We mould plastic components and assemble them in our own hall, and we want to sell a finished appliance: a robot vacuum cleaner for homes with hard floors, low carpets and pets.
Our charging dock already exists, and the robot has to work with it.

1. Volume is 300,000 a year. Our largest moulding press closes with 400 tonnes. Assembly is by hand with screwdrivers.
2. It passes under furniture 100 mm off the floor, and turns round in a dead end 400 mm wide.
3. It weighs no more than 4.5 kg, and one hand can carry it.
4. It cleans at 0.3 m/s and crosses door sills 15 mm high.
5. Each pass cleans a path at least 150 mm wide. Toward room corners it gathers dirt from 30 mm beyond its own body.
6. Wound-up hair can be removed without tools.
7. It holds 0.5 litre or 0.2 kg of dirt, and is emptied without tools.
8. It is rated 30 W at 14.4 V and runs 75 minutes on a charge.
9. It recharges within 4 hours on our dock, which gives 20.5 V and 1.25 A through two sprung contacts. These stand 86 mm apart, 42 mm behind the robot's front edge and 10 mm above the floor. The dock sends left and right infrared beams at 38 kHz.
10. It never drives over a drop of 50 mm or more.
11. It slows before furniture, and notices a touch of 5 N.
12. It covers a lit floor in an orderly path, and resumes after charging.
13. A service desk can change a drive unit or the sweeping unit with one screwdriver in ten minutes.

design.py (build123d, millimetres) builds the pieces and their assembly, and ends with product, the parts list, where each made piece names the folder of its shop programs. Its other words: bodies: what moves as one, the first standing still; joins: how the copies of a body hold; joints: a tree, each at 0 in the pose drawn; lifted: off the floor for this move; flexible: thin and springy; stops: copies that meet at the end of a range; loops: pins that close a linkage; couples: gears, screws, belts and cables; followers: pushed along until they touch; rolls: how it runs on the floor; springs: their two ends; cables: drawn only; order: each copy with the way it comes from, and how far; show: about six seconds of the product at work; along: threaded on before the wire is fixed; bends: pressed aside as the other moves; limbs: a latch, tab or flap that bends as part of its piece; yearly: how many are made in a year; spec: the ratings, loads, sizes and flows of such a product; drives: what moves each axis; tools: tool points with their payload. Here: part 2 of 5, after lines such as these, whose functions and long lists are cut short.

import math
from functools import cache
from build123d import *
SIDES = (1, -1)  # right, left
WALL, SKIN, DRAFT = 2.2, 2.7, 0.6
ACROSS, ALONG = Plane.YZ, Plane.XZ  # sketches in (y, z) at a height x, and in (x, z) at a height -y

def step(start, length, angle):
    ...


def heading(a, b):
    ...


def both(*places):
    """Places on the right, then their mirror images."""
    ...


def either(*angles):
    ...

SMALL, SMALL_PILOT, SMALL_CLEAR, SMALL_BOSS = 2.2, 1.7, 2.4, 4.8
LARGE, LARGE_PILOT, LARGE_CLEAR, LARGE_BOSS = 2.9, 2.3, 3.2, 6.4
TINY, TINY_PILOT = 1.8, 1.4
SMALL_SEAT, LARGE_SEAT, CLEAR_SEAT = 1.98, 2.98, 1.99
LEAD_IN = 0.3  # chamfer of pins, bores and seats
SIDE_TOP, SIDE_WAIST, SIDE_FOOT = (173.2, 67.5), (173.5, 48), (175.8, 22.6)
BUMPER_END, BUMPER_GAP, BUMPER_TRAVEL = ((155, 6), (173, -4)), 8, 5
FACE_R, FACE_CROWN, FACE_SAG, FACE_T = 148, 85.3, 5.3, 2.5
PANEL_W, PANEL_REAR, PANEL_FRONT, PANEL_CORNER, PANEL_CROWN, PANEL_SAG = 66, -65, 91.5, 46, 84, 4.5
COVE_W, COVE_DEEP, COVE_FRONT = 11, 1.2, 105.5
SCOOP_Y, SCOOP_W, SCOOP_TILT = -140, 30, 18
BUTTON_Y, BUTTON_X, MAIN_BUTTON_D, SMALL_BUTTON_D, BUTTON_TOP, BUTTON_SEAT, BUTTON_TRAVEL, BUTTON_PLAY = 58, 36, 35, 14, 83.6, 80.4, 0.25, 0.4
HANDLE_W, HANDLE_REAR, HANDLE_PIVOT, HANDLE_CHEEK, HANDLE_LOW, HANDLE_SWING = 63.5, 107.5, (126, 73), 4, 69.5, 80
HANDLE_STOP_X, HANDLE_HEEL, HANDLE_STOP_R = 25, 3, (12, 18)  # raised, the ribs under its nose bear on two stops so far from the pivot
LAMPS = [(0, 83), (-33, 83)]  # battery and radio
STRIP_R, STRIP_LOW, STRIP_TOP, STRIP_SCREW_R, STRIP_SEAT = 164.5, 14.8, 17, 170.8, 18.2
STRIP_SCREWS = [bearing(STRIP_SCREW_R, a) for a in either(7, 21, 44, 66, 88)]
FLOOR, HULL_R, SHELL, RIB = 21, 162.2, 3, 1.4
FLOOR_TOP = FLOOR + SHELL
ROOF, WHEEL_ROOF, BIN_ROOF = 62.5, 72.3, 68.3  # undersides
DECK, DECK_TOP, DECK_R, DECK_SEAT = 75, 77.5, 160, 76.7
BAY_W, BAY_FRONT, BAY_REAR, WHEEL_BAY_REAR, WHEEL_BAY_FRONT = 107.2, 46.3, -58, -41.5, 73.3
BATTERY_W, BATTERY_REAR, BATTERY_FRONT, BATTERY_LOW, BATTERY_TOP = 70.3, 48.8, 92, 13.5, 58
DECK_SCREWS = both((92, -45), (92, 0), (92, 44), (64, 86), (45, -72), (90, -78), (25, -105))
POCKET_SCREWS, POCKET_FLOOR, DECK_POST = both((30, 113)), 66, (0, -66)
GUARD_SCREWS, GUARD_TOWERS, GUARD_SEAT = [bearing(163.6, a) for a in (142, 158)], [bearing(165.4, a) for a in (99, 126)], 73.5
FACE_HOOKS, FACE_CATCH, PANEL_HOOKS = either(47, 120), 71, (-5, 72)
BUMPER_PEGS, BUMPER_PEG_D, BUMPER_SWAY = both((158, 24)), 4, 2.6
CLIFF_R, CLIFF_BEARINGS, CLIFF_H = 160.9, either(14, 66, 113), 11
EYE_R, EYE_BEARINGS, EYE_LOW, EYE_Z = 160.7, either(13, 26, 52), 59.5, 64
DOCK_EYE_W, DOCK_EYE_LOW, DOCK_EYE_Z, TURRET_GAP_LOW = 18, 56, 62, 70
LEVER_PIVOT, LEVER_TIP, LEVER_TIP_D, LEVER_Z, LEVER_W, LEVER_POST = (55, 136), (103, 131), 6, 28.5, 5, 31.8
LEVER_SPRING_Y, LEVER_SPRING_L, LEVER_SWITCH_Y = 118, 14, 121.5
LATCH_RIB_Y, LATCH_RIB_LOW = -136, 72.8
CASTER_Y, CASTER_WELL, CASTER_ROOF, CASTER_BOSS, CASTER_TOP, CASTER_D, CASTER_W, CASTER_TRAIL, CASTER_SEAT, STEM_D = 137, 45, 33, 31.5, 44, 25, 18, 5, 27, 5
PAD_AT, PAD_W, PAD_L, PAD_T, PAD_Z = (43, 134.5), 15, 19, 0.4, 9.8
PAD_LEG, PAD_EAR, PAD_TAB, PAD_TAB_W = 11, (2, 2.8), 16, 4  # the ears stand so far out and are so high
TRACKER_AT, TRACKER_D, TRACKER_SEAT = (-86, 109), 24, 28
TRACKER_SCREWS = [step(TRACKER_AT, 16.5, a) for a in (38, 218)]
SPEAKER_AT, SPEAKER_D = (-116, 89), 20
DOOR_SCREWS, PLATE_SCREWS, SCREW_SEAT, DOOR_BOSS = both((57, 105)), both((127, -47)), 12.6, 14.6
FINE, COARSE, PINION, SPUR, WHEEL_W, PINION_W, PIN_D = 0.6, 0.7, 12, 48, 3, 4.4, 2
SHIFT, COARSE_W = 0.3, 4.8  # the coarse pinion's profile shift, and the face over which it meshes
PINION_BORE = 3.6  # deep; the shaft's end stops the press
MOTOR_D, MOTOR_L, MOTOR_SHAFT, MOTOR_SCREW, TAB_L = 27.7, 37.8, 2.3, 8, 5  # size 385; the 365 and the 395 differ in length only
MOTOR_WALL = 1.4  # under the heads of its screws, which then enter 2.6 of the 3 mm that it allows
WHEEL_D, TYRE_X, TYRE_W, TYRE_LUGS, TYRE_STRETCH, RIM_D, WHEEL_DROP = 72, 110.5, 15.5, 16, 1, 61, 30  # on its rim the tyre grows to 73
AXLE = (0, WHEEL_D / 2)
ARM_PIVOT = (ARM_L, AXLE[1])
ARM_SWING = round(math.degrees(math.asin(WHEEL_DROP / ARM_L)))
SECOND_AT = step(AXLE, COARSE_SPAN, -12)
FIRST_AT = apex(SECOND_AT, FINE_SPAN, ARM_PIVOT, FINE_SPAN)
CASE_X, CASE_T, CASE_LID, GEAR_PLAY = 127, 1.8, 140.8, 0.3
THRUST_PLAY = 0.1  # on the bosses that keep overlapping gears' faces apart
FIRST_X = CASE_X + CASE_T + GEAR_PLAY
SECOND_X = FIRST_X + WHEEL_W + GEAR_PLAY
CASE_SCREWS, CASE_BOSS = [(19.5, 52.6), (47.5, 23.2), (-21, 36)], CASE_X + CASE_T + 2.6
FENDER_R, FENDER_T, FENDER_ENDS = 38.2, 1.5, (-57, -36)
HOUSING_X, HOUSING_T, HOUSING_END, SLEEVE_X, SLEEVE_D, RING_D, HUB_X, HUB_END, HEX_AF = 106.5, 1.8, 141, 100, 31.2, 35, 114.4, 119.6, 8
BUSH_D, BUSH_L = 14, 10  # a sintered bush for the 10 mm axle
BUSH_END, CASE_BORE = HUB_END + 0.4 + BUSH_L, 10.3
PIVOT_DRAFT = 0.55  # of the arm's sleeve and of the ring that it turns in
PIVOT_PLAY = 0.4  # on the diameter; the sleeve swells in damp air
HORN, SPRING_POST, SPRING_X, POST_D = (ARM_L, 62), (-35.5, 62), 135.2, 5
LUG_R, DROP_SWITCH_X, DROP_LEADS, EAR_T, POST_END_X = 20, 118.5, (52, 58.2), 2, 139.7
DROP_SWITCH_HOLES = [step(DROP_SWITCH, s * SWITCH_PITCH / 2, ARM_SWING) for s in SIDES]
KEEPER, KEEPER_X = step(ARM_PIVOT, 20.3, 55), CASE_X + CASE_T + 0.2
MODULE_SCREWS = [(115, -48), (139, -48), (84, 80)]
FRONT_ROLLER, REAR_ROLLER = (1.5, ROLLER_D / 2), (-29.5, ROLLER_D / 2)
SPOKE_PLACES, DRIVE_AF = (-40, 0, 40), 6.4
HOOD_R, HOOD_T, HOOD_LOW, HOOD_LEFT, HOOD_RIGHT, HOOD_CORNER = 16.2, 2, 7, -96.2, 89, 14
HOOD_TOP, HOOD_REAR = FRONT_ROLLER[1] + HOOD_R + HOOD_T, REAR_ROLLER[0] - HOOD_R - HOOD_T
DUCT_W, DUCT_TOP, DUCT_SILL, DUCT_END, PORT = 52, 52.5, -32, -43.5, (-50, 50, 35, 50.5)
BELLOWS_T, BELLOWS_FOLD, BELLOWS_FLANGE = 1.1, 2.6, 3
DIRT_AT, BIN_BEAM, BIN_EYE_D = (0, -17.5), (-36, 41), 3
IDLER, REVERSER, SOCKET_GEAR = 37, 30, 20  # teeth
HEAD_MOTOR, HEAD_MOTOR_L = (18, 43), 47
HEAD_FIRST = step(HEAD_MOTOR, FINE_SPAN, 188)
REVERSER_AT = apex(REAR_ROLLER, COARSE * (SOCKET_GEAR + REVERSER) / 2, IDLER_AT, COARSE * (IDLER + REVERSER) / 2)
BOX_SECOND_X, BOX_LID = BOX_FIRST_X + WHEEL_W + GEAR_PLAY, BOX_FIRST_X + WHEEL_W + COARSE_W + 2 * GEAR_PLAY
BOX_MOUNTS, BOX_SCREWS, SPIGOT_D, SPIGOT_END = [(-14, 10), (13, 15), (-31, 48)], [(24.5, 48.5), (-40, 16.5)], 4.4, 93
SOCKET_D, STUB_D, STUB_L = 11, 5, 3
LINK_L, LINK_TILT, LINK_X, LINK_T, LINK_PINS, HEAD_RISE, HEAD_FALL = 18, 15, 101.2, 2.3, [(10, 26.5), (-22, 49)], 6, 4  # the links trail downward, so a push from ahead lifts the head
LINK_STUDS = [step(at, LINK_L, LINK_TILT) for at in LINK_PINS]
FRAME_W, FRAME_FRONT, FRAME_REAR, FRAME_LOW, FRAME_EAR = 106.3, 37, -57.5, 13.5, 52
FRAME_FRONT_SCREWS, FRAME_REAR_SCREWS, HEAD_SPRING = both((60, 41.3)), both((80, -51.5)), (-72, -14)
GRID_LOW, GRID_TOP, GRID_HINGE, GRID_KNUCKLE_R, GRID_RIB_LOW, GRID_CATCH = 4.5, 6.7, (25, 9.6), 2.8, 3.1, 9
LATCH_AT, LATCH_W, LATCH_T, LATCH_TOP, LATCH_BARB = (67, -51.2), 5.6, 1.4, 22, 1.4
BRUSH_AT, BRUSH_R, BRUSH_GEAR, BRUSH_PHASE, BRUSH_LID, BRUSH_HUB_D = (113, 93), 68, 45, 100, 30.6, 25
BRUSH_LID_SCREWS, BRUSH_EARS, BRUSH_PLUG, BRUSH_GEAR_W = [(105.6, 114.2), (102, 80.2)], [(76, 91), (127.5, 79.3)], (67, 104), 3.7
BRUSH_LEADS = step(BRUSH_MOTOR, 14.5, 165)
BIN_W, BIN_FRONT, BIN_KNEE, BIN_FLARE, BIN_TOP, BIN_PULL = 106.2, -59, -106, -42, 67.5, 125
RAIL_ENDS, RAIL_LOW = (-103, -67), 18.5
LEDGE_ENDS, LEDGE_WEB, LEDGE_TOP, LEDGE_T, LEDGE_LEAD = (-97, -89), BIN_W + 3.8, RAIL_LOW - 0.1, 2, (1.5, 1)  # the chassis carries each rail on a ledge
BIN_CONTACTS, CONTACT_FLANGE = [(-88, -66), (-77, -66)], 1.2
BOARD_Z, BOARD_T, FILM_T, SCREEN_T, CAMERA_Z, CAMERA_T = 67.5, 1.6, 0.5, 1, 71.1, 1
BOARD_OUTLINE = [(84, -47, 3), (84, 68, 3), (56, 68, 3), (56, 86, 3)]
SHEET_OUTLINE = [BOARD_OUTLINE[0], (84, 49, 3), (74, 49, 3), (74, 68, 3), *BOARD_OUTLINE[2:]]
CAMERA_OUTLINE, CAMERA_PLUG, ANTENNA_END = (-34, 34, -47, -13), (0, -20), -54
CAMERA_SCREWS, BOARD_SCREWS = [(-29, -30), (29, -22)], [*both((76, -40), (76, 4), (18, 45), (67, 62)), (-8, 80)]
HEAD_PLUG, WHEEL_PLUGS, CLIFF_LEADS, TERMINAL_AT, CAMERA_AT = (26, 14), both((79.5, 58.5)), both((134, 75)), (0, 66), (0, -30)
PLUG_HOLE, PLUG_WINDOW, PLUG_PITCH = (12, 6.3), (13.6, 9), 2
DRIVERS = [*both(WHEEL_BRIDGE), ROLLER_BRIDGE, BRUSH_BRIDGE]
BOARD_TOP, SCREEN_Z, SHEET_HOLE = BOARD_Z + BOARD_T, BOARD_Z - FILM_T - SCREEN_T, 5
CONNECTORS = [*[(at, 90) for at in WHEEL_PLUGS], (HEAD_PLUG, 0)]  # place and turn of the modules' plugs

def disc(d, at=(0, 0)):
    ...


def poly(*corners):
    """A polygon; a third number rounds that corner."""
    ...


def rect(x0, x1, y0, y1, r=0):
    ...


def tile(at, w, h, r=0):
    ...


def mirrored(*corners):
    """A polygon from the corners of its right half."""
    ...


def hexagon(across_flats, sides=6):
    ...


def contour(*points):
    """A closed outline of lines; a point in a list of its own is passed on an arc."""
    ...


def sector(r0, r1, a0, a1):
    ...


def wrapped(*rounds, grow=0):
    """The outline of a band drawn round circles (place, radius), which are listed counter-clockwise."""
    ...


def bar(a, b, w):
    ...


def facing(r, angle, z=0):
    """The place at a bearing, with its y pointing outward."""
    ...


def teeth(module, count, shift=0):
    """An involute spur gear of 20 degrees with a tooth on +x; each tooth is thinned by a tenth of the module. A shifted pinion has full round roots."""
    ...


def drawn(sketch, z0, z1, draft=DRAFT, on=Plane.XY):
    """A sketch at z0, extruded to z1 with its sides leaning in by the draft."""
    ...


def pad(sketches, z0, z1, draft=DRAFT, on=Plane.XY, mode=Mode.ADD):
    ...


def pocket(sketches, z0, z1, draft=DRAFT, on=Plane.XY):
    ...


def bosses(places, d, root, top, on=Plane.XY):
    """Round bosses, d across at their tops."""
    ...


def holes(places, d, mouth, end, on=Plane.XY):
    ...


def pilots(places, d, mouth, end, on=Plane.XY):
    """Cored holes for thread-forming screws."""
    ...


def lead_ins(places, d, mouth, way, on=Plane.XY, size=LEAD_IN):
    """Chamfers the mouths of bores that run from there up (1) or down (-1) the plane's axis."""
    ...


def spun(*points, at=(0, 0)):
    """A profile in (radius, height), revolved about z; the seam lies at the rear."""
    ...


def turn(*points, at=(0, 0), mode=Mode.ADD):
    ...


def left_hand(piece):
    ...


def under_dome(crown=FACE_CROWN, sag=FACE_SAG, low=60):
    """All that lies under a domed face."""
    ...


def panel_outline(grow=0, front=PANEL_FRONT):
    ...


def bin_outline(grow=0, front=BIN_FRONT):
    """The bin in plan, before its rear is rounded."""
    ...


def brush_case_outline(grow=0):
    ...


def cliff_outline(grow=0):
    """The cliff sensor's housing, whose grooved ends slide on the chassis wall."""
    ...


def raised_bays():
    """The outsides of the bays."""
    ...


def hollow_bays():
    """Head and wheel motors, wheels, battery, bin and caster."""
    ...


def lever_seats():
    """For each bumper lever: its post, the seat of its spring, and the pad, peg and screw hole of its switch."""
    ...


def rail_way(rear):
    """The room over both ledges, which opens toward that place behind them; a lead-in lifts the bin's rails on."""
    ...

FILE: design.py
@cache
def make_chassis():
    guards, towers, top = both(*GUARD_SCREWS), both(*GUARD_TOWERS), ROOF + SHELL
    with BuildPart() as chassis:
        turn((0, FLOOR), (HULL_R, FLOOR), (HULL_R - 0.55, DECK), (HULL_R - 2.35, DECK), (HULL_R - 2.9, FLOOR_TOP), (0, FLOOR_TOP))
        pocket(bin_outline(2, -70), FLOOR_TOP, 90, 0)
        raised_bays()
        pad(disc(CASTER_WELL + 2 * WALL, (0, CASTER_Y)), FLOOR + 1, CASTER_ROOF + SHELL)
        # tabs over the bumper strip
        pad([sector(HULL_R + 0.2, 167, a - 3, a + 3) for a in (0, *either(30, 78))], STRIP_TOP + 0.2, FLOOR + 0.1, 0)
        pad([sector(HULL_R - 1, 167, a - 3, a + 3) for a in (0, *either(30, 78))], FLOOR, FLOOR + 1, 0)
        # ribs that take the bumper's knocks, from the front and from the sides
        x, y = STRIP_SCREWS[0]
        pad([rect(s * (x - 2), s * (x + 2), y - 10, y - SMALL_BOSS / 2 - BUMPER_TRAVEL) for s in SIDES], FLOOR, 69, 0.5)
        pad([facing(164, a) * tile((0, 0), 2.4, 6.2) for a in either(57)], FLOOR, 69, 0.5)
        # hollow towers that back the corner guards and take their front screws
        pad([disc(9.8, at) & disc(336) for at in towers], FLOOR, SIDE_FOOT[1] + 0.1, 0)
        pad([disc(9.8, at) for at in towers], SIDE_FOOT[1] + 0.1, GUARD_SEAT, 0.5)
        hollow_bays()
        pocket([disc(7, at) for at in towers], FLOOR, GUARD_SEAT - 2.4, 0.5)
        # gaps in the wall: levers, proximity sensors, turret, cliff sensors, side brush; the notch for the bin release
        pocket([sector(157, 165, s * 30.5, s * 43) for s in SIDES], DECK, FLOOR_TOP, 0.5)
        pocket([facing(EYE_R, a) * tile((0, 0), 10.5, 8) for a in EYE_BEARINGS], DECK, EYE_LOW, 0.5)
        pocket(rect(-20, 20, 150, 170), DECK, TURRET_GAP_LOW)
        pocket(tile((0, EYE_R), DOCK_EYE_W + 0.4, 8), TURRET_GAP_LOW, DOCK_EYE_LOW, 0.5)
        pocket([facing(CLIFF_R, a) * cliff_outline(0.2) for a in CLIFF_BEARINGS], FLOOR, FLOOR + CLIFF_H + 0.1, 0.5)
        pocket(brush_case_outline(1.9), FLOOR, BRUSH_LID + 2.2, 0.5)
        pocket(mirrored((9, -124), (9, -146), (42, -146), (56, -172)), 60, 80, 0)
        # bosses above: inner top, boards, corner guards, modules, bottom plate, floor tracker, caster
        bosses([at for at in DECK_SCREWS if at[1] > BAY_REAR], SMALL_BOSS + 1, top - 0.1, DECK)
        bosses([at for at in DECK_SCREWS if at[1] < BAY_REAR], SMALL_BOSS + 1, BIN_ROOF + 1, DECK)
        bosses([DECK_POST], 4.6, BIN_ROOF + 1, DECK)
        bosses(POCKET_SCREWS, SMALL_BOSS + 0.4, FLOOR + 1, POCKET_FLOOR - 2)
        bosses(BOARD_SCREWS + CAMERA_SCREWS, SHEET_HOLE + 2.4, top - 0.1, SCREEN_Z)
        bosses(BOARD_SCREWS + CAMERA_SCREWS, SHEET_HOLE - 0.4, top - 0.1, BOARD_Z)
        bosses(FRAME_REAR_SCREWS, LARGE_BOSS, top - 0.1, top + 4.4)
        bosses(guards, 8.6, BIN_ROOF + 1, GUARD_SEAT)
        bosses(both(*MODULE_SCREWS) + PLATE_SCREWS, LARGE_BOSS - 0.4, FLOOR + 1, FLOOR + 11)
        bosses(BRUSH_EARS, SMALL_BOSS, FLOOR + 1, FLOOR + 7)
        bosses(TRACKER_SCREWS, SMALL_BOSS, FLOOR + 1, TRACKER_SEAT)
        bosses([(0, CASTER_Y)], 10, CASTER_ROOF + 1, CASTER_TOP)
        bosses(BIN_CONTACTS, 6.4, BIN_ROOF + 1, BIN_ROOF + 4)
        pad(disc(SPEAKER_D + 3, SPEAKER_AT), FLOOR + 1, FLOOR_TOP + 3, 0)
        # bosses and ribs below: caster, battery door, head frame, battery stops, guides over the bin, the charging pads' pedestals
        bosses([(0, CASTER_Y)], 11, CASTER_ROOF + 1, CASTER_BOSS)
        bosses(DOOR_SCREWS, 6.6, FLOOR + 1, DOOR_BOSS)
        bosses(FRAME_FRONT_SCREWS, LARGE_BOSS - 0.4, ROOF + 1, FRAME_EAR)
        pad([tile((x, 70), 1.4, 30) for x in either(45)], ROOF + 1, BATTERY_TOP + 0.1)
        pad([tile((x, -80), RIB, 44) for x in either(94)], BIN_ROOF + 1, BIN_TOP + 0.25, 0)
        pad([tile(at, PAD_W + 0.2, PAD_L - 2 * PAD_T + 0.35) for at in both(PAD_AT)], FLOOR + 1, PAD_Z + PAD_T, 0.5)
        chamfer([e for e in chassis.edges().group_by(Axis.Z)[0] if e.length < PAD_W + 1], 0.4)
        pocket([tile(at, PAD_W - 3.4, PAD_L - 4.2) for at in both(PAD_AT)], FLOOR_TOP, PAD_Z + PAD_T + 2)
        lever_seats()
        # ledges under the bin's rails
        pad([rect(s * (BIN_W + 1.2), s * (LEDGE_WEB + WALL), *LEDGE_ENDS) for s in SIDES], FLOOR, LEDGE_TOP - LEDGE_T)
        add(rail_way(RAIL_ENDS[0]), mode=Mode.SUBTRACT)
        # holes
        pilots(DECK_SCREWS, SMALL_PILOT, DECK, DECK - 5.5)
        pilots(POCKET_SCREWS, SMALL_PILOT, POCKET_FLOOR - 2, POCKET_FLOOR - 7.4)
        holes(BOARD_SCREWS + CAMERA_SCREWS, SMALL_PILOT, BOARD_Z, ROOF)
        pilots(FRAME_REAR_SCREWS, LARGE_PILOT, ROOF, top + 4.5)
        pilots(FRAME_FRONT_SCREWS, LARGE_PILOT, FRAME_EAR, FRAME_EAR + 9)
        pilots(both(*MODULE_SCREWS) + PLATE_SCREWS, LARGE_PILOT, FLOOR, FLOOR + 9.5)
        pilots(BRUSH_EARS, SMALL_PILOT, FLOOR, FLOOR + 5.7)
        pilots(TRACKER_SCREWS, SMALL_PILOT, TRACKER_SEAT, FLOOR + 1)
        pilots(DOOR_SCREWS, LARGE_PILOT, DOOR_BOSS, FLOOR_TOP + 0.1)
        holes(guards, 6, BIN_ROOF, GUARD_SEAT - 2.4)
        holes(guards + towers, LARGE_CLEAR, BIN_ROOF, GUARD_SEAT)
        turn((0, CASTER_BOSS), (3.1, CASTER_BOSS), (2.72, CASTER_BOSS + 1.5), (2.6, CASTER_TOP - 0.4), (3, CASTER_TOP), (0, CASTER_TOP), at=(0, CASTER_Y), mode=Mode.SUBTRACT)
        holes(BIN_CONTACTS, LARGE_SEAT - 0.01, BIN_ROOF, DECK)
        holes(BIN_CONTACTS, 4.2, BIN_ROOF, BIN_TOP + CONTACT_T + CONTACT_FLANGE)
        holes([TRACKER_AT], TRACKER_D + 0.4, FLOOR, FLOOR_TOP)
        holes([SPEAKER_AT], SPEAKER_D + 0.2, FLOOR_TOP + 3, FLOOR_TOP)
        holes([SPEAKER_AT, *[step(SPEAKER_AT, 5.5, 60 * k) for k in range(6)]], 3.4, FLOOR, FLOOR_TOP)
        # ways for the modules' sockets and the battery's terminals; slots, open below, for the leads of the side cliff sensors and of the side brush; the seat of its socket
        pocket([*[Location(at, turned) * tile((0, 0), *PLUG_WINDOW, 1) for at, turned in CONNECTORS], tile(TERMINAL_AT, 31, 11, 1)], ROOF, top, 0)
        pocket([*[tile(at, 6, 10, 1) for at in CLIFF_LEADS], disc(5, BRUSH_LEADS)], FLOOR, FLOOR + 15, 0.5)
        pocket(tile(BRUSH_PLUG, 7.6, 15), FLOOR, FLOOR_TOP, 0)
        pocket(tile(BRUSH_PLUG, 9.8, 15), FLOOR, FLOOR + 1.6, 0)
        pocket([tile((x, y - PAD_L / 2 - 1.4), 6, 3.2) for x, y in both(PAD_AT)], FLOOR, FLOOR_TOP, 0)
    return chassis.part


@cache
def make_inner_top():
    wall, rear = HANDLE_W + 0.4, PANEL_FRONT + 0.3
    lean = math.radians(HANDLE_SWING)
    ledge_end = HANDLE_PIVOT[0] - (HANDLE_PIVOT[1] - HANDLE_LOW) * (1 - math.cos(lean)) / math.sin(lean) - 1
    near, far = [step(step(HANDLE_PIVOT, HANDLE_HEEL, 90 - HANDLE_SWING), r, -HANDLE_SWING) for r in HANDLE_STOP_R]
    stop = poly((108, POCKET_FLOOR - 1), (108, POCKET_FLOOR - 2), (far[0] - 4, far[1]), far, near, (HANDLE_PIVOT[0], POCKET_FLOOR - 1))
    outside = poly((rear, 81), (rear, DECK - 1), (98.8, POCKET_FLOOR - 2), (135, POCKET_FLOOR - 2), (135, 81))
    inside = poly((rear + 1.2, 82), (rear + 2, DECK - 0.4), (100, POCKET_FLOOR), (140, POCKET_FLOOR), (140, 82))
    with BuildPart() as top:
        pad([disc(2 * DECK_R), *[sector(150, 166, s * 74, s * 88) for s in SIDES]], DECK, DECK_TOP, 0)
        # ribs under the faceplate: three rings and spokes between them
        ribs = [disc(2 * r + 1.4) - disc(2 * r - 1.4) for r in (86, 112, 130)] + [facing(108, a) * tile((0, 0), 1.4, 44) for a in either(55, 72, 104, 140, 158, 175)]
        clear = [panel_outline(COVE_W + 1, 170), *[disc(9, at) for at in DECK_SCREWS]]
        for rib in ribs:
            add(drawn(rib - clear, DECK + 1, 84, 0) & under_dome(FACE_CROWN - FACE_T - 0.2))
        # the handle's pocket, the ledges on which it lies, and the stops that its nose meets when it is raised
        add(drawn(outside, -wall - 2, wall + 2, 0, ACROSS) & drawn(rect(-wall - 2.2, wall + 2.2, 80, 133), 81, 60) & under_dome(FACE_CROWN - 0.6))
        add(drawn(inside, -wall - 1, wall + 1, 0, ACROSS) & drawn(rect(-wall - 0.15, wall + 0.15, 80, 150), 82, 60), mode=Mode.SUBTRACT)
        pocket((disc(2 * FACE_R + 3) & rect(-wall, wall, 123.5, 170)) + rect(-20, 20, 140, 170), 60, 82, 0)
        pad([rect(s * (HANDLE_W - HANDLE_CHEEK + 1), s * (wall + 0.5), 112, ledge_end) for s in SIDES], POCKET_FLOOR - 1, HANDLE_LOW, 0)
        add([drawn(stop, x - 2, x + 2, 0, ACROSS) & drawn(tile((x, 120), 2.8, 40), POCKET_FLOOR, 50, 0.5) for x in either(HANDLE_STOP_X)])
        holes([HANDLE_PIVOT], 3.15, -75, 75, ACROSS)
        # catches for the faceplate's hooks and for the bin's latch
        pad([facing(FACE_R + 1, a) * tile((0, 0), 11, 2) for a in FACE_HOOKS], DECK + 1, FACE_CATCH, 0)
        pocket([facing(FACE_R - 1.3, a) * tile((0, 0), 8.6, 2.6) for a in FACE_HOOKS], 60, 80, 0)
        pad(rect(-8, 8, LATCH_RIB_Y - 2, LATCH_RIB_Y), DECK + 1, LATCH_RIB_LOW, 0)
        # openings: camera, buttons, lamps, the panel's hooks, the bin release
        pocket([rect(-37, 37, -57, 9, 6), disc(16, (0, BUTTON_Y)), *[disc(14, at) for at in both((BUTTON_X, BUTTON_Y))], *[disc(6, at) for at in LAMPS], *[tile((s * (PANEL_W - 1), y), 2.1, 6.6) for s in SIDES for y in PANEL_HOOKS]], 70, 84, 0)
        pocket(mirrored((SCOOP_W + 2, SCOOP_Y + 2), (54, -162)), 70, 84, 0)
        # the pegs' openings narrow toward the front: the bumper gives to either side, and centres itself
        r, back = BUMPER_PEG_D / 2 + 0.05, BUMPER_TRAVEL + 0.5
        pocket([wrapped(((x, y), r), ((x - BUMPER_SWAY, y - back), r), ((x + BUMPER_SWAY, y - back), r)) for x, y in BUMPER_PEGS], 70, 84, 0)
        holes(DECK_SCREWS, 4.8, 84, DECK_SEAT)
        holes(DECK_SCREWS + POCKET_SCREWS, SMALL_CLEAR, 60, 80)
    return top.part


@cache
def make_bumper_lever():
    """The same both ways up, so that one piece serves both sides; the origin is on its pivot."""
    tip = (LEVER_TIP[0] - LEVER_PIVOT[0], LEVER_TIP[1] - LEVER_PIVOT[1])
    spring = LEVER_SPRING_Y - LEVER_PIVOT[1]
    with BuildPart() as lever:
        pad([wrapped(((0, 0), 3.6), ((tip[0], tip[1] - 0.8), 2)), disc(LEVER_TIP_D, tip), rect(-LEVER_W / 2, LEVER_W / 2, spring - 3.5, 0), rect(-LEVER_W / 2 - 3, 0, spring - 1.1, spring + 1.1)], -1.5, 1.5, 0)
        pad(disc(9.4), -3, 3, 0)
        holes([(0, 0)], 6.2, -3, 3)
    return lever.part


@cache
def make_cliff_housing():
    with BuildPart() as housing:
        pad(cliff_outline(), 0, CLIFF_H, 0.5)
        pocket([tile((0, 0), 10.6, 5), *[tile((x, 0), 6, 4.8) for x in either(9.4)]], CLIFF_H, 1.2, 0.5)
    return housing.part


def board_sheet(outline, thickness, hole):
    """An outline from its right half, with the main board's screw holes."""
    pad(mirrored(*outline), 0, thickness, 0)
    holes(BOARD_SCREWS + CAMERA_SCREWS, hole, 0, thickness)


@cache
def make_main_board():
    with BuildPart() as board:
        board_sheet(BOARD_OUTLINE, BOARD_T, 2.4)
    return board.part


SHEET_WINDOWS, SHEET_VENT = [(TERMINAL_AT, 34, 14, 2), (HEAD_PLUG, 15, 10, 2)], 8


def lining(thickness):
    with BuildPart() as sheet:
        board_sheet(SHEET_OUTLINE, thickness, SHEET_HOLE)
        pocket([tile(*window) for window in SHEET_WINDOWS], 0, thickness, 0)
        holes(DRIVERS, SHEET_VENT, 0, thickness)  # under the thermal vias of the motors' drivers
    return sheet.part


@cache
def make_screen():
    """It screens the board from the motors."""
    return lining(SCREEN_T)


@cache
def make_insulator():
    return lining(FILM_T)


@cache
def make_camera_board():
    with BuildPart() as board:
        pad(rect(*CAMERA_OUTLINE[:2], ANTENNA_END, CAMERA_OUTLINE[3], 2), 0, CAMERA_T, 0)  # its antenna stands out behind the main board and the screen
        holes(CAMERA_SCREWS, 2.4, 0, CAMERA_T)
    return board.part


@cache
def make_camera_guard():
    x0, x1, y0, y1 = CAMERA_OUTLINE
    high = CAMERA_Z - BOARD_TOP
    with BuildPart() as guard:
        pad([rect(x0, x1, y0, y1, 2) - rect(x0 + 1.6, x1 - 1.6, y0 + 1.6, y1 - 1.6, 0.6), *[bar(at, (math.copysign(x1 - 2.8, at[0]), at[1]), 5) for at in CAMERA_SCREWS]], 0, high, 0)
        holes(CAMERA_SCREWS, SMALL_CLEAR, 0, high)
    return guard.part


@cache
def make_charging_pad():
    """A clip with a solder tab on its rear leg. The bottom plate traps the ears of both legs under the chassis."""
    with BuildPart() as clip:
        pad(clip_section(PAD_L, PAD_LEG, PAD_T), -PAD_W / 2, PAD_W / 2, 0, ACROSS)
        pad([rect(-PAD_W / 2 - PAD_EAR[0], PAD_W / 2 + PAD_EAR[0], s * PAD_L / 2, s * (PAD_L / 2 - PAD_T)) for s in SIDES], PAD_LEG - PAD_EAR[1], PAD_LEG, 0)
        pad(rect(-PAD_TAB_W / 2, PAD_TAB_W / 2, -PAD_L / 2, PAD_T - PAD_L / 2), PAD_LEG, PAD_TAB, 0)
    return clip.part


# Caster, built about its stem


CASTER_AXLE = (-CASTER_TRAIL, CASTER_D / 2)


@cache
def make_caster_housing():
    room = tile((0, -CASTER_TRAIL), CASTER_W + 1.2, CASTER_D + 1.8, 5)
    tower = tile((0, -CASTER_TRAIL), CASTER_W + 4.8, CASTER_D + 5.4, 6.8)
    with BuildPart() as housing:
        turn((0, 7), (10, 7), [(17.8, 11.6)], (20.75, 20), (20.9, CASTER_SEAT + 2), (0, CASTER_SEAT + 2))
        pad(tile((0, -CASTER_TRAIL), CASTER_W + 4.4, CASTER_D + 5, 7.2), CASTER_SEAT + 2, 12)
        hollow = spun((0, 8.8), (9.8, 8.8), [(16.4, 12.8)], (18.9, 20), (19.2, 40), (0, 40))
        add((hollow & drawn(rect(-30, 30, -10.5, 30), 40, 0)) - drawn(tower, 5, 35), mode=Mode.SUBTRACT)
        pocket(room, 5, CASTER_SEAT)
        bosses([(0, 0)], 10, CASTER_SEAT + 1, CASTER_BOSS)
        pocket(disc(STEM_D), CASTER_SEAT, CASTER_BOSS)
        lead_ins([(0, 0)], STEM_D, CASTER_SEAT, 1)
        holes([CASTER_AXLE], LARGE_SEAT, -30, 30, ACROSS)
    return housing.part


@cache
def make_caster_wheel():
    r, w = CASTER_D / 2, CASTER_W / 2
    half = [(1.68, w), (3.2, w), (3.35, 1), (r - 3.9, 1), (r - 3.7, w - 0.6), (r - 2.2, w - 0.6)]
    with BuildPart() as wheel:
        turn(*half, [(r, 0)], *[(x, -z) for x, z in reversed(half)], (1.58, 0))
    return wheel.part


STEM_L, STEM_HEAD, STEM_GROOVE = 20, (8, 1.4), (4, CASTER_TOP - CASTER_SEAT, 0.65)


@cache
def make_caster_stem():
    """It is knurled under its head."""
    (head, high), (d, z, w), r = STEM_HEAD, STEM_GROOVE, STEM_D / 2
    with BuildPart() as stem:
        turn((0, -high), (head / 2, -high), (head / 2, 0), (r, 0), (r, z), (d / 2, z), (d / 2, z + w), (r, z + w), (r, STEM_L - 0.5), (r - 0.5, STEM_L), (0, STEM_L))
    return stem.part


# Gears, each with z = 0 at its face toward the motor


def pinion(shaft):
    with BuildPart() as gear:
        pad(teeth(FINE, PINION), 0, PINION_BORE + 1, 0)
        holes([(0, 0)], shaft - 0.03, 0, PINION_BORE)
        lead_ins([(0, 0)], shaft - 0.03, 0, 1)
    return gear.part


@cache
def make_motor_pinion():
    return pinion(MOTOR_SHAFT)


@cache
def make_brush_pinion():
    return pinion(2)


def web(inner, outer, z0, z1, deep=0.7):
    """Thins a gear between hub and rim, from both faces."""
    for face, way in ((z0, 1), (z1, -1)):
        pocket(disc(outer) - disc(inner), face, face + way * deep, 0)

def compound_gear(pinion_teeth, wide):
    with BuildPart() as gear:
        pad(teeth(FINE, SPUR), 0, WHEEL_W, 0)
        web(11, 24, 0, WHEEL_W)
        pad(pinion_teeth, WHEEL_W, WHEEL_W + wide, 0)
        holes([(0, 0)], PIN_D + 0.12, 0, WHEEL_W + wide)
        lead_ins([(0, 0)], PIN_D + 0.12, 0, 1)
    return gear.part


@cache
def make_fine_gear():
    return compound_gear(teeth(FINE, PINION), PINION_W)


@cache
def make_coarse_gear():
    return compound_gear(teeth(COARSE, PINION, SHIFT), COARSE_W + GEAR_PLAY)


def idler(count):
    with BuildPart() as gear:
        pad(teeth(COARSE, count), 0, COARSE_W, 0)
        web(6, COARSE * count - 5.5, 0, COARSE_W, 1.3)
        holes([(0, 0)], PIN_D + 0.12, 0, COARSE_W)
        lead_ins([(0, 0)], PIN_D + 0.12, 0, 1)
    return gear.part


@cache
def make_idler_gear():
    return idler(IDLER)


@cache
def make_reversing_gear():
    return idler(REVERSER)


def socket_gear(sides):
    """Its hub runs in the gearbox's boss, against whose end the teeth stop, and takes the roller's drive end; its stub runs in the lid's cup. Both are greased."""
    hub, end = HOOD_RIGHT - 1.8 - BOX_SECOND_X, COARSE_W + STUB_L
    with BuildPart() as gear:
        pad(teeth(COARSE, SOCKET_GEAR), 0, COARSE_W, 0)
        turn((0, 0), (SOCKET_D / 2, 0), (SOCKET_D / 2, hub + LEAD_IN), (SOCKET_D / 2 - LEAD_IN, hub), (0, hub))
        turn((0, COARSE_W), (STUB_D / 2, COARSE_W), (STUB_D / 2, end - LEAD_IN), (STUB_D / 2 - LEAD_IN, end), (0, end))
        pocket(hexagon(DRIVE_AF + 0.3, sides), hub, -0.8, 0.5)
        pocket(hexagon(DRIVE_AF + 0.9, sides), hub, hub + LEAD_IN + 0.1, 45)
        pocket(disc(4.6), -0.9, COARSE_W - 1.8, 0)
    return gear.part


@cache
def make_hex_gear():
    return socket_gear(6)


@cache
def make_square_gear():
    return socket_gear(4)


OUTPUT_X = CASE_LID - GEAR_PLAY - COARSE_W
JOURNAL = (CASE_BOSS + 0.1 - OUTPUT_X, HUB_END - OUTPUT_X)  # its two ends


@cache
def make_wheel_gear():
    """The last gear, in one piece with the wheel's hollow axle. The journal has no draft; the collar stops it on the case's boss."""
    (collar, shoulder), end, r = JOURNAL, HUB_X - OUTPUT_X, 4.9
    with BuildPart() as gear:
        pad(teeth(COARSE, SPUR), 0, COARSE_W, 0)
        web(12, 28, 0, COARSE_W, 1.3)
        pad(disc(11.8), 0, collar)
        turn((0, collar), (r, collar), (r, shoulder + LEAD_IN), (r - 0.2, shoulder), (0, shoulder))
        pad(hexagon(HEX_AF), shoulder, end)
        pocket(disc(5.7), COARSE_W, shoulder + 3)
        pilots([(0, 0)], LARGE_PILOT, end, shoulder + 3.1)
    return gear.part


@cache
def make_brush_gear():
    """z = 0 is its upper face, and its shaft runs down to the brush."""
    shoulder = BRUSH_GEAR_Z - BRUSH_HUB_TOP
    with BuildPart() as gear:
        pad(teeth(FINE, BRUSH_GEAR), 0, BRUSH_GEAR_W, 0)
        web(10, 22.5, 0, BRUSH_GEAR_W, 0.8)
        pad(disc(8), BRUSH_GEAR_W, shoulder)
        pad(hexagon(6), shoulder, shoulder + 3)
        pocket(disc(4.4), 0, shoulder - 4)
        pilots([(0, 0)], LARGE_PILOT, shoulder + 3, shoulder - 4.1)
    return gear.part


# Wheel module within


def motor_screws(at, turned=90, r=MOTOR_SCREW):
    return [step(at, r, turned), step(at, r, turned + 180)]


def motor_seat(at, face, wall, on=Plane.XY, turned=90, r=MOTOR_SCREW):
    """The holes of a motor's two screws, and the recess of their heads; the motor lies on face."""
    screws = motor_screws(at, turned, r)
    holes(screws, 2.8, face, face + wall, on)
    pocket(bar(*screws, 5.6), face + wall, face + math.copysign(MOTOR_WALL, wall), 0, on)


def case_outline(grow=0):
    above, below = motor_screws(ARM_PIVOT)
    return wrapped((AXLE, 18.1), (SECOND_AT, 15.6), (below, 4.6), (above, 4.6), (FIRST_AT, 15.6), grow=grow)


def swung(sketch, angle):
    return sketch.rotate(Axis((*ARM_PIVOT, 0), (0, 0, 1)), angle)


@cache
def make_right_gear_case():
    """The swing arm. Its sleeve holds the motor and is the pivot."""
    floor, y = CASE_X + CASE_T, ARM_PIVOT[0]
    with BuildPart() as case:
        pad(case_outline(1.8), CASE_X, CASE_LID, DRAFT, ACROSS)
        pad([disc(RING_D - 0.4, ARM_PIVOT), rect(y - POST_D / 2, y + POST_D / 2, 48, HORN[1] + 3)], CASE_X, floor, 0, ACROSS)
        pad(rect(y - POST_D / 2, y + POST_D / 2, 49.6, HORN[1] + 3), floor, SPRING_X - 4.2, 1, ACROSS)
        pocket(case_outline(0.1), CASE_LID, floor, DRAFT, ACROSS)
        pad(disc(SLEEVE_D, ARM_PIVOT), CASE_X, SLEEVE_X, PIVOT_DRAFT, ACROSS)
        pocket(disc(MOTOR_D + 0.6, ARM_PIVOT), SLEEVE_X, CASE_X, PIVOT_DRAFT, ACROSS)
        lead_ins([ARM_PIVOT], MOTOR_D + 0.6, SLEEVE_X, 1, ACROSS)
        # the fender behind the tyre, and its cheek
        pad(Pos(*AXLE) * sector(19, FENDER_R + FENDER_T, *FENDER_ENDS), CASE_X, floor, 0, ACROSS)
        pad(Pos(*AXLE) * sector(FENDER_R, FENDER_R + FENDER_T, *FENDER_ENDS), CASE_X, TYRE_X, PIVOT_DRAFT, ACROSS)
        # the horn carries the spring's post, whose lip keeps the hook on, and the lug that meets the stops and, with the wheel right down, the drop switch
        pad(disc(POST_D - 0.1, HORN), floor, POST_END_X, DRAFT, ACROSS)
        pad(rect(y, y + POST_D / 2 + 1.6, HORN[1] - 1.8, HORN[1] + 1.8), POST_END_X - 0.5, POST_END_X + 1.3, 0, ACROSS)
        (left, right), foot, top = (y + s * POST_D / 2 for s in (-1, 1)), ARM_PIVOT[1] + RING_D / 2 + 0.3, ARM_PIVOT[1] + LUG_R
        pad(contour((left, foot), (right, foot), (right, top), [(y, top + POST_D / 2)], (left, top)), CASE_X, DROP_SWITCH_X + 0.7, 0.5, ACROSS)
        # wheel bearing, gear pins and lid screws
        pad(disc(17.9, AXLE), CASE_X, HUB_END + 0.4, DRAFT, ACROSS)
        pad(disc(16.6, AXLE), floor, CASE_BOSS, 1, ACROSS)
        pad(disc(4.8, SECOND_AT), floor, SECOND_X - THRUST_PLAY, 1, ACROSS)
        bosses(CASE_SCREWS, SMALL_BOSS - 0.2, CASE_X, CASE_LID, ACROSS)
        # the bush's seat has draft; six ribs with straight crests grip it
        ribs = [Location(AXLE, 60 * k) * tile((BUSH_D / 2, 0), 2, 0.7) for k in range(6)]
        seat = (HUB_END, BUSH_END)
        add(drawn(disc(BUSH_D + 0.5, AXLE), *seat, DRAFT, ACROSS) - [drawn(rib, *seat[::-1], DRAFT, ACROSS) - drawn(disc(BUSH_D - 0.09, AXLE), *seat, 0, ACROSS) for rib in ribs], mode=Mode.SUBTRACT)
        lead_ins([AXLE], BUSH_D + 0.2, HUB_END + 0.4, 1, ACROSS, 0.4)
        holes([AXLE, ARM_PIVOT], CASE_BORE, HUB_END, CASE_BOSS, ACROSS)
        motor_seat(ARM_PIVOT, CASE_X, CASE_T, ACROSS)
        holes([FIRST_AT, SECOND_AT], SMALL_SEAT, CASE_X, CASE_LID, ACROSS)
        lead_ins([FIRST_AT], SMALL_SEAT, floor, -1, ACROSS)
        lead_ins([SECOND_AT], SMALL_SEAT, SECOND_X - THRUST_PLAY, -1, ACROSS)
        pilots(CASE_SCREWS, SMALL_PILOT, CASE_LID, CASE_LID - 7, ACROSS)
    return case.part


@cache
def make_left_gear_case():
    return left_hand(make_right_gear_case())


@cache
def make_right_gear_lid():
    with BuildPart() as lid:
        pad([case_outline(1.65), *[disc(SMALL_BOSS, at) for at in CASE_SCREWS]], CASE_LID, CASE_LID + CASE_T, 0, ACROSS)
        pad(disc(4.8, FIRST_AT), CASE_LID, FIRST_X + WHEEL_W + PINION_W + THRUST_PLAY, 0, ACROSS)
        pad(disc(5.45, AXLE), CASE_LID, CASE_LID - 2.7, 0, ACROSS)
        pad(disc(5.45, AXLE), CASE_LID - 2.7, CASE_LID - 3, 45, ACROSS)
        holes([AXLE], 2.4, CASE_LID + CASE_T, CASE_LID - 1.5, ACROSS)
        holes([FIRST_AT, SECOND_AT], PIN_D + 0.05, CASE_X, CASE_LID + CASE_T, ACROSS)
        lead_ins([FIRST_AT], PIN_D + 0.05, FIRST_X + WHEEL_W + PINION_W + THRUST_PLAY, 1, ACROSS)
        lead_ins([SECOND_AT], PIN_D + 0.05, CASE_LID, 1, ACROSS)
        holes(CASE_SCREWS, SMALL_CLEAR, CASE_LID, CASE_LID + CASE_T, ACROSS)
    return lid.part


@cache
def make_left_gear_lid():
    return left_hand(make_right_gear_lid())


def housing_windows():
    """In plan: over the tyre, and the hole of the module's plug."""
    return [rect(HOUSING_X + HOUSING_T, TYRE_X + TYRE_W + 2, -16, 16), tile(WHEEL_PLUGS[0], *PLUG_HOLE[::-1])]


CORED_TO = KEEPER_X - 8.6


def housing_cores(grow=0):
    """They hollow the keeper's boss and the spring's post from behind."""
    return [bar(*[step(ARM_PIVOT, 19.3, a) for a in (44, 53)], 3.2 + grow), disc(2.6 + grow, SPRING_POST)]


@cache
def make_right_wheel_housing():
    """A box that is open below and outward. Its roof takes the spring's pull, and bears the robot's weight against the roof of the bay."""
    outer, y, end = HOUSING_X + HOUSING_T, ARM_PIVOT[0], CASE_X - 0.2
    rear, front, ear, stop, eaves = WHEEL_BAY_REAR + 1, WHEEL_BAY_FRONT - 0.8, FLOOR - EAR_T, ARM_PIVOT[1] + LUG_R + 1, WHEEL_ROOF - 2
    (plug_x, plug_y), seat = WHEEL_PLUGS[0], SPRING_X - 4.2
    with BuildPart() as housing:
        pad(poly((rear, 13), (66, 13), (66, 28), (front, 36), (front, WHEEL_ROOF), (rear, WHEEL_ROOF)), HOUSING_X, outer, 0, ACROSS)
        pad(disc(RING_D, ARM_PIVOT), HOUSING_X, end, PIVOT_DRAFT, ACROSS)
        pad(disc(RING_D, ARM_PIVOT), HOUSING_X, SLEEVE_X + 0.1, 0.5, ACROSS)
        # the roof, and walls that tie the ring to it
        add(drawn(poly((outer - 1, eaves - 0.4), (HOUSING_END, eaves), (HOUSING_END, WHEEL_ROOF), (outer - 1, WHEEL_ROOF)), -front, -rear, 0, ALONG) & drawn(rect(rear, front, 60, 80), HOUSING_X, HOUSING_END, 0.5, ACROSS))
        walls = [Pos(*AXLE) * sector(38.4, 40.4, 28.5, 84), rect(y + 3, y + 5, 52, eaves + 1), rect(front - 2.2, front - 0.2, 38, eaves + 1), rect(KEEPER[0], front - 1, 44, KEEPER[1] + 1)]
        pad(walls, outer - 0.1, end, 0.5, ACROSS)
        # rear wall with the spring's post; the two stops of the arm; the seat of the drop switch
        pad([rect(rear, rear + 2.6, 16.5, eaves + 1), poly((rear + 1, 59.7), (SPRING_POST[0] + 1, 59.7), (SPRING_POST[0] + 9, eaves + 1), (SPRING_POST[0] + 6.4, eaves + 1), (SPRING_POST[0] - 0.2, 62), (rear + 1, 62))], outer - 0.1, seat, 0.5, ACROSS)
        pad(disc(POST_D + 0.5, SPRING_POST), outer - 0.1, POST_END_X, 0.5, ACROSS)
        pad([rect(y + POST_D / 2, y + POST_D / 2 + 2.4, ARM_PIVOT[1] + 16.2, stop), swung(rect(y - POST_D / 2 - 2.4, y - POST_D / 2, ARM_PIVOT[1] + 16.2, stop), ARM_SWING)], end, outer, -DRAFT, ACROSS)
        pad(bar(*DROP_SWITCH_HOLES, 4), outer, DROP_SWITCH_X, 0.5, ACROSS)
        pad(disc(1.9, DROP_SWITCH_HOLES[0]), DROP_SWITCH_X, DROP_SWITCH_X + 2.9, 0, ACROSS)
        pilots(DROP_SWITCH_HOLES[1:], TINY_PILOT, DROP_SWITCH_X, DROP_SWITCH_X - 4.8, ACROSS)
        # the boss whose screw overlaps the arm's flange and keeps it in
        bosses([KEEPER], 5.4, outer - 0.1, KEEPER_X, ACROSS)
        pad(bar(KEEPER, step(KEEPER, 3.5, heading(KEEPER, ARM_PIVOT)), 5), end - 0.1, outer - 0.1, -0.5, ACROSS)
        pilots([KEEPER], SMALL_PILOT, KEEPER_X, KEEPER_X - 7.2, ACROSS)
        pocket(housing_cores(), HOUSING_X, CORED_TO, DRAFT, ACROSS)
        pilots([SPRING_POST], SMALL_PILOT, POST_END_X, POST_END_X - 7.2, ACROSS)
        # the shelf that offers the plug to its socket under the main board, with a rib along its front
        tip, shelf, rib = plug_x - 5.2, rect(plug_y - 8.5, plug_y + 10.5, ROOF - WALL - 0.28, ROOF + 1), rect(plug_y + 8.1, plug_y + 10.5, 40, ROOF + 1)
        side = poly((tip, ROOF), (tip, ROOF - 5), (HOUSING_X + 0.1, ROOF - 9), (HOUSING_X + 0.1, ROOF))
        add([drawn(section, HOUSING_X + 0.1, tip, DRAFT, ACROSS) & drawn(side, -100, 0, 0, ALONG) for section in (shelf, rib)])
        pocket(housing_windows(), ROOF - WALL - 1, DECK, 0)
        pocket(poly((HOUSING_END - 3, front + 1), (HOUSING_END + 1, front + 1), (HOUSING_END + 1, front - 8)), eaves - 1, DECK, 0)  # to pass the side cliff sensor
        holes([DROP_LEADS], 3.4, HOUSING_X, outer, ACROSS)
        # ears for the three screws
        pad([rect(HOUSING_X, CASE_LID + 2, -52.5, rear + 1), poly((SLEEVE_X - 0.5, 66.5), (SLEEVE_X - 0.5, 72), (HOUSING_X + 1, 72), (HOUSING_X + 1, 76), (89, 84), (79, 84), (79, 75))], ear, FLOOR, 0)
        pad(rect(rear - 0.7, rear + 1, ear - 0.5, FLOOR + 0.5), HOUSING_X, CASE_LID + 2, 0.5, ACROSS)
        for start, x in ((62, SLEEVE_X + 0.1), (66, SLEEVE_X - 0.7)):
            pad(rect(start, WHEEL_BAY_FRONT - 0.05, ear - 0.4, FLOOR + 0.4), HOUSING_X + 1, x, DRAFT, ACROSS)
        holes([*MODULE_SCREWS, PLATE_SCREWS[0]], LARGE_CLEAR, ear, FLOOR)
        pocket(disc(SLEEVE_D + PIVOT_PLAY, ARM_PIVOT), CASE_X, SLEEVE_X, PIVOT_DRAFT, ACROSS)
        lead_ins([ARM_PIVOT], SLEEVE_D + PIVOT_PLAY, end, -1, ACROSS)
    return housing.part


@cache
def make_left_wheel_housing():
    return left_hand(make_right_wheel_housing())


CAP_L = 20


@cache
def make_encoder_cap():
    """Bonded on the motor's can, it covers the encoder; z = 0 is its flange."""
    r = MOTOR_D / 2 + 0.09
    with BuildPart() as cap:
        turn((r, LEAD_IN), (r + LEAD_IN, 0), (17.4, 0), (17.4, 1.8), (r + 1.8, 1.8), (r + 1.55, CAP_L - 0.6), (r + 1, CAP_L), (0, CAP_L), (0, CAP_L - 1.5), (r - 0.19, CAP_L - 1.5))
        pocket(tile((10, 0), 5, 11, 2), CAP_L - 2, CAP_L, 0)  # for the leads
    return cap.part


def tyre_keys():
    return [sector(RIM_D / 2 + 0.2, RIM_D / 2 + 2, a - 6, a + 6) for a in range(45, 360, 90)]


@cache
def make_wheel():
    """z = 0 is the tyre's inner face."""
    r, hub, socket = RIM_D / 2, HUB_END - TYRE_X, HUB_X - TYRE_X
    with BuildPart() as wheel:
        turn((1.6, socket - 1.8), (3.3, socket - 1.8), (3.4, 0.2), (r + 1.5, 0.2), (r + 1.5, 1.2), (r + 0.12, 1.2), (r - 0.04, TYRE_W - 0.2), (r - 1.9, TYRE_W - 0.2), (r - 2.1, 2.2), (6.8, 2.2), (6.6, hub), (1.6, hub))
        pad([Rot(0, 0, 60 * k) * rect(6, r - 1, -0.7, 0.7) for k in range(6)], 2, hub - 1)
        pocket(hexagon(HEX_AF + 0.12), hub, socket)
        pocket(hexagon(HEX_AF + 0.72), hub, hub - LEAD_IN - 0.1, 45)
        pocket(tyre_keys(), 0, 1.2, 0)
    return wheel.part


@cache
def make_tyre():
    """Two staggered rows of lugs. It is stretched on the rim, and keyed into the flange."""
    r, bore, pitch = WHEEL_D / 2, (RIM_D - TYRE_STRETCH) / 2, 360 / TYRE_LUGS
    with BuildPart() as tyre:
        turn((RIM_D / 2 + 1.47, 0), (r - 2.2, 0), (r - 2.2, TYRE_W), (bore, TYRE_W), (bore, 1.2), (RIM_D / 2 + 1.47, 1.2))
        pad(tyre_keys(), 0, 1.3, 0)
        for row, (z0, z1) in enumerate(((0, TYRE_W / 2), (TYRE_W / 2, TYRE_W))):
            pad([sector(r - 2.6, r, pitch * (k + row / 2 - 0.3), pitch * (k + row / 2 + 0.3)) for k in range(TYRE_LUGS)], z0, z1, 0)
    return tyre.part


# Cleaning head


@cache
def make_head_frame():
    roof = ROOF - WALL
    with BuildPart() as frame:
        pad(rect(-FRAME_W, FRAME_W, FRAME_REAR, FRAME_FRONT, 2.5), FRAME_LOW, ROOF)
        pocket(rect(WALL - FRAME_W, FRAME_W - WALL, FRAME_REAR + WALL, FRAME_FRONT - WALL), FRAME_LOW, roof)
        pocket([rect(36, FRAME_W - 3.4, -30, FRAME_FRONT - 3.2), tile(HEAD_PLUG, *PLUG_HOLE)], roof - 1, ROOF, 0)  # over motor and gearbox; for the module's plug
        pad([rect(x - 4.5, x + 4.5, FRAME_FRONT - 1.5, y + 3.8) for x, y in FRAME_FRONT_SCREWS], FRAME_EAR - WALL, FRAME_EAR, 0)
        bosses([HEAD_SPRING], 5.6, roof + 0.1, roof - 3)
        holes(FRAME_FRONT_SCREWS + FRAME_REAR_SCREWS, LARGE_CLEAR, FRAME_EAR - WALL, ROOF)
        add(bellows_seat(), mode=Mode.SUBTRACT)
        pocket(link_openings(), -120, 120, 0, ACROSS)
    return frame.part


def link_openings():
    """For each link the hole of its stud, and the slot whose ends stop the cradle's pin."""
    return [*[disc(5.2, at) for at in LINK_STUDS], *[rect(y - 2.5, y + 3.6, z - HEAD_FALL - 1.5, z + HEAD_RISE + 1.5) for y, z in LINK_PINS]]


def duct_ring(grow):
    """The outline of the duct's mouth in (x, z)."""
    return rect(-DUCT_W - grow, DUCT_W + grow, HOOD_TOP - grow, DUCT_TOP + grow, max(grow, 0) + 0.6)


BELLOWS_END = FRAME_REAR + 0.3


def bellows_seat():
    """The port in the frame's rear wall, and the recess of the bellows' flange."""
    return [drawn(duct_ring(BELLOWS_T), -FRAME_REAR - 4, 200, 0, ALONG), drawn(duct_ring(BELLOWS_FLANGE + 0.1), -BELLOWS_END - 1, 200, 0, ALONG)]


@cache
def make_head_link():
    with BuildPart() as link:
        pad(bar((0, 0), (LINK_L, 0), 8), 0, LINK_T, 0)
        pad(disc(5, (LINK_L, 0)), LINK_T, LINK_T + 2, 0)
        pad(disc(5, (LINK_L, 0)), LINK_T + 2, LINK_T + 2 + LEAD_IN, 45)
        holes([(0, 0)], 3.15, 0, LINK_T)
        lead_ins([(0, 0)], 3.15, LINK_T, -1, size=0.5)
        holes([(LINK_L, 0)], 2.2, 0, LINK_T + 1)
    return link.part


def hood_section(grow, corner):
    (y, z), r, lean = FRONT_ROLLER, HOOD_R + grow, 0.12
    rear = REAR_ROLLER[0] - r
    back = [(rear + corner, z + r), [step((rear + corner, z + r - corner), corner, 135)], (rear, z + r - corner)] if corner else [(rear, z + r)]
    return contour((y + r + lean, HOOD_LOW), (y + r, z), [step((y, z), r, 45)], (y, z + r), *back, (rear - 2 * lean, HOOD_LOW))


def cradle_ends():
    """x of the inner and the outer face of both end walls."""
    return (HOOD_LEFT + WALL, HOOD_LEFT), (HOOD_RIGHT - WALL, HOOD_RIGHT)


def cradle_openings(s):
    """What is cored along x through an end wall."""
    if s > 0:
        return [disc(12, FRONT_ROLLER), disc(12, REAR_ROLLER), *[disc(SMALL_PILOT + 0.05, at) for at in BOX_MOUNTS], disc(SMALL_SEAT, GRID_HINGE)]
    return [*[disc(LARGE_SEAT, at) for at in LINK_PINS], disc(SMALL_SEAT, GRID_HINGE)]


@cache
def make_cradle():
    left, right = cradle_ends()
    with BuildPart() as cradle:
        pad(hood_section(HOOD_T, HOOD_CORNER), HOOD_LEFT, HOOD_RIGHT, 0, ACROSS)
        add(drawn(hood_section(0, HOOD_CORNER - HOOD_T), HOOD_LEFT, HOOD_RIGHT, 0, ACROSS) & drawn(rect(left[0], right[0], -60, 40), HOOD_LOW, HOOD_TOP, 0.5), mode=Mode.SUBTRACT)
        # on each end wall an ear for link or gearbox, and a lug for the guard
        for (inner, outer), (y, z) in ((left, LINK_PINS[1]), (right, BOX_MOUNTS[2])):
            ear = wrapped(((y - 6, HOOD_TOP - 1.5), 1), ((y + 9, HOOD_TOP - 1.5), 1), ((y, z), 3.8))
            add(drawn(ear, inner, outer, 0, ACROSS) & drawn(rect(inner, 2 * outer, -60, 40), HOOD_TOP - 2, 60, 0.5))
            pad(bar((FRONT_ROLLER[0] + HOOD_R + 3.2, GRID_HINGE[1]), GRID_HINGE, 2 * (GRID_HINGE[1] - HOOD_LOW)), inner, outer, 0, ACROSS)
        pad([disc(6.6, at) for at in LINK_PINS], HOOD_LEFT, 0.2 - LINK_X, 0, ACROSS)
        # three spigots locate the gearbox and take its screws
        bosses(BOX_MOUNTS, SPIGOT_D, HOOD_RIGHT, SPIGOT_END, ACROSS)
        pocket(cradle_openings(-1), -110, left[0] + 1, 0, ACROSS)
        pocket(cradle_openings(1), 110, right[0] - 1, 0, ACROSS)
        pocket([end_cap_outline(0.05, at) for at in (FRONT_ROLLER, REAR_ROLLER)], -110, left[0] + 1, 0, ACROSS)
        lead_ins(LINK_PINS, LARGE_SEAT, 0.2 - LINK_X, 1, ACROSS)
        for s, (_, outer) in zip(SIDES, (left, right)):
            lead_ins([GRID_HINGE], SMALL_SEAT, outer, s, ACROSS)
        # the slot to the duct and the ramp to its floor, the catches of the guard, the spring's spigot
        pocket(rect(2.6 - DUCT_W, DUCT_W - 2.6, -22, -6, 2), HOOD_TOP - 3, HOOD_TOP, 0)
        pad(poly((DUCT_SILL + 0.1, HOOD_TOP - 0.5), (DUCT_SILL + 6, HOOD_TOP - 0.5), (DUCT_SILL + 0.1, HOOD_TOP + 1.8)), 2.3 - DUCT_W, DUCT_W - 2.3, 0, ACROSS)
        catch, tip = LATCH_AT[0] + LATCH_T / 2 + 0.2, LATCH_AT[1] - LATCH_W / 2
        for s in SIDES:
            pad(rect(s * catch, s * (catch + 5), tip, HOOD_REAR + 1), HOOD_LOW, GRID_CATCH, 0)
            add(drawn(poly((tip, GRID_CATCH), (HOOD_REAR + 1, GRID_CATCH), (HOOD_REAR + 1, GRID_CATCH + 7)), s * catch, s * (catch + 6), 0, ACROSS) & drawn(rect(s * (catch + 3.2), s * (catch + 5), -60, -40), GRID_CATCH, 20, 0.5))
        bosses([HEAD_SPRING], 5.6, HOOD_TOP - 0.1, HOOD_TOP + 3)
    return cradle.part


@cache
def make_duct():
    section = lambda t, end: poly((end, HOOD_TOP), (-3.6 - t, HOOD_TOP), (-4.5 - t, DUCT_TOP - t, 5 - t), (end, DUCT_TOP - t))
    with BuildPart() as duct:
        add(drawn(section(0, DUCT_END), -60, 60, 0, ACROSS) & drawn(rect(-DUCT_W, DUCT_W, -70, 10), HOOD_TOP, 60))
        add(drawn(section(2, DUCT_END - 1), -60, 60, 0, ACROSS) & drawn(rect(2 - DUCT_W, DUCT_W - 2, -70, 10), HOOD_TOP, 60), mode=Mode.SUBTRACT)
        pad(rect(1 - DUCT_W, DUCT_W - 1, DUCT_END, DUCT_SILL), HOOD_TOP, HOOD_TOP + 1.8, 0)  # the floor of its mouth
        holes([DIRT_AT], 11, DUCT_TOP - 3, DUCT_TOP)  # debris that the rollers throw up strikes the dirt sensor's plate here
        holes([BIN_BEAM], BIN_EYE_D + 0.1, -60, 60, ACROSS)
    return duct.part


BELLOWS_FOLDS = [(DUCT_END - 0.2 - k * BELLOWS_FOLD, -2.1 * (k % 2)) for k in range(5)]


def duct_tube(rings):
    """Through outlines that lie so far outside the duct's mouth, each at its y."""
    return Solid.make_loft([ALONG.offset(-y) * duct_ring(grow).wire() for y, grow in rings], ruled=True)


def bellows_bore():
    return duct_tube([(DUCT_END + 3, -0.25), (BELLOWS_FOLDS[0][0], -0.25), *BELLOWS_FOLDS[1:], (BELLOWS_END, 0)])


@cache
def make_duct_sleeve():
    """A bellows. Its collar is stretched on the duct's mouth; at the other end a bead and a flange hold it in the frame's port."""
    t, wall = BELLOWS_T, FRAME_REAR + WALL + 0.5
    with BuildPart() as sleeve:
        add(duct_tube([(DUCT_END + 3, t), *[(y, grow + t) for y, grow in BELLOWS_FOLDS[:-1]], (BELLOWS_FOLDS[-1][0], t + 0.5), (wall, t), (BELLOWS_END + 1, t)]))
        pad(duct_ring(BELLOWS_FLANGE), -BELLOWS_END - 1, -BELLOWS_END, 0, ALONG)
        add(bellows_bore(), mode=Mode.SUBTRACT)
    return sleeve.part


def gearbox_outline(grow=0):
    above, below = motor_screws(HEAD_MOTOR)
    return wrapped((REAR_ROLLER, 8.2), (FRONT_ROLLER, 8.2), (BOX_MOUNTS[1], 2), (HEAD_MOTOR, 9), (BOX_SCREWS[0], 1.2), (above, 3.2), (HEAD_FIRST, 15.5), (BOX_MOUNTS[2], 3.2), (REVERSER_AT, 11.7), grow=grow)
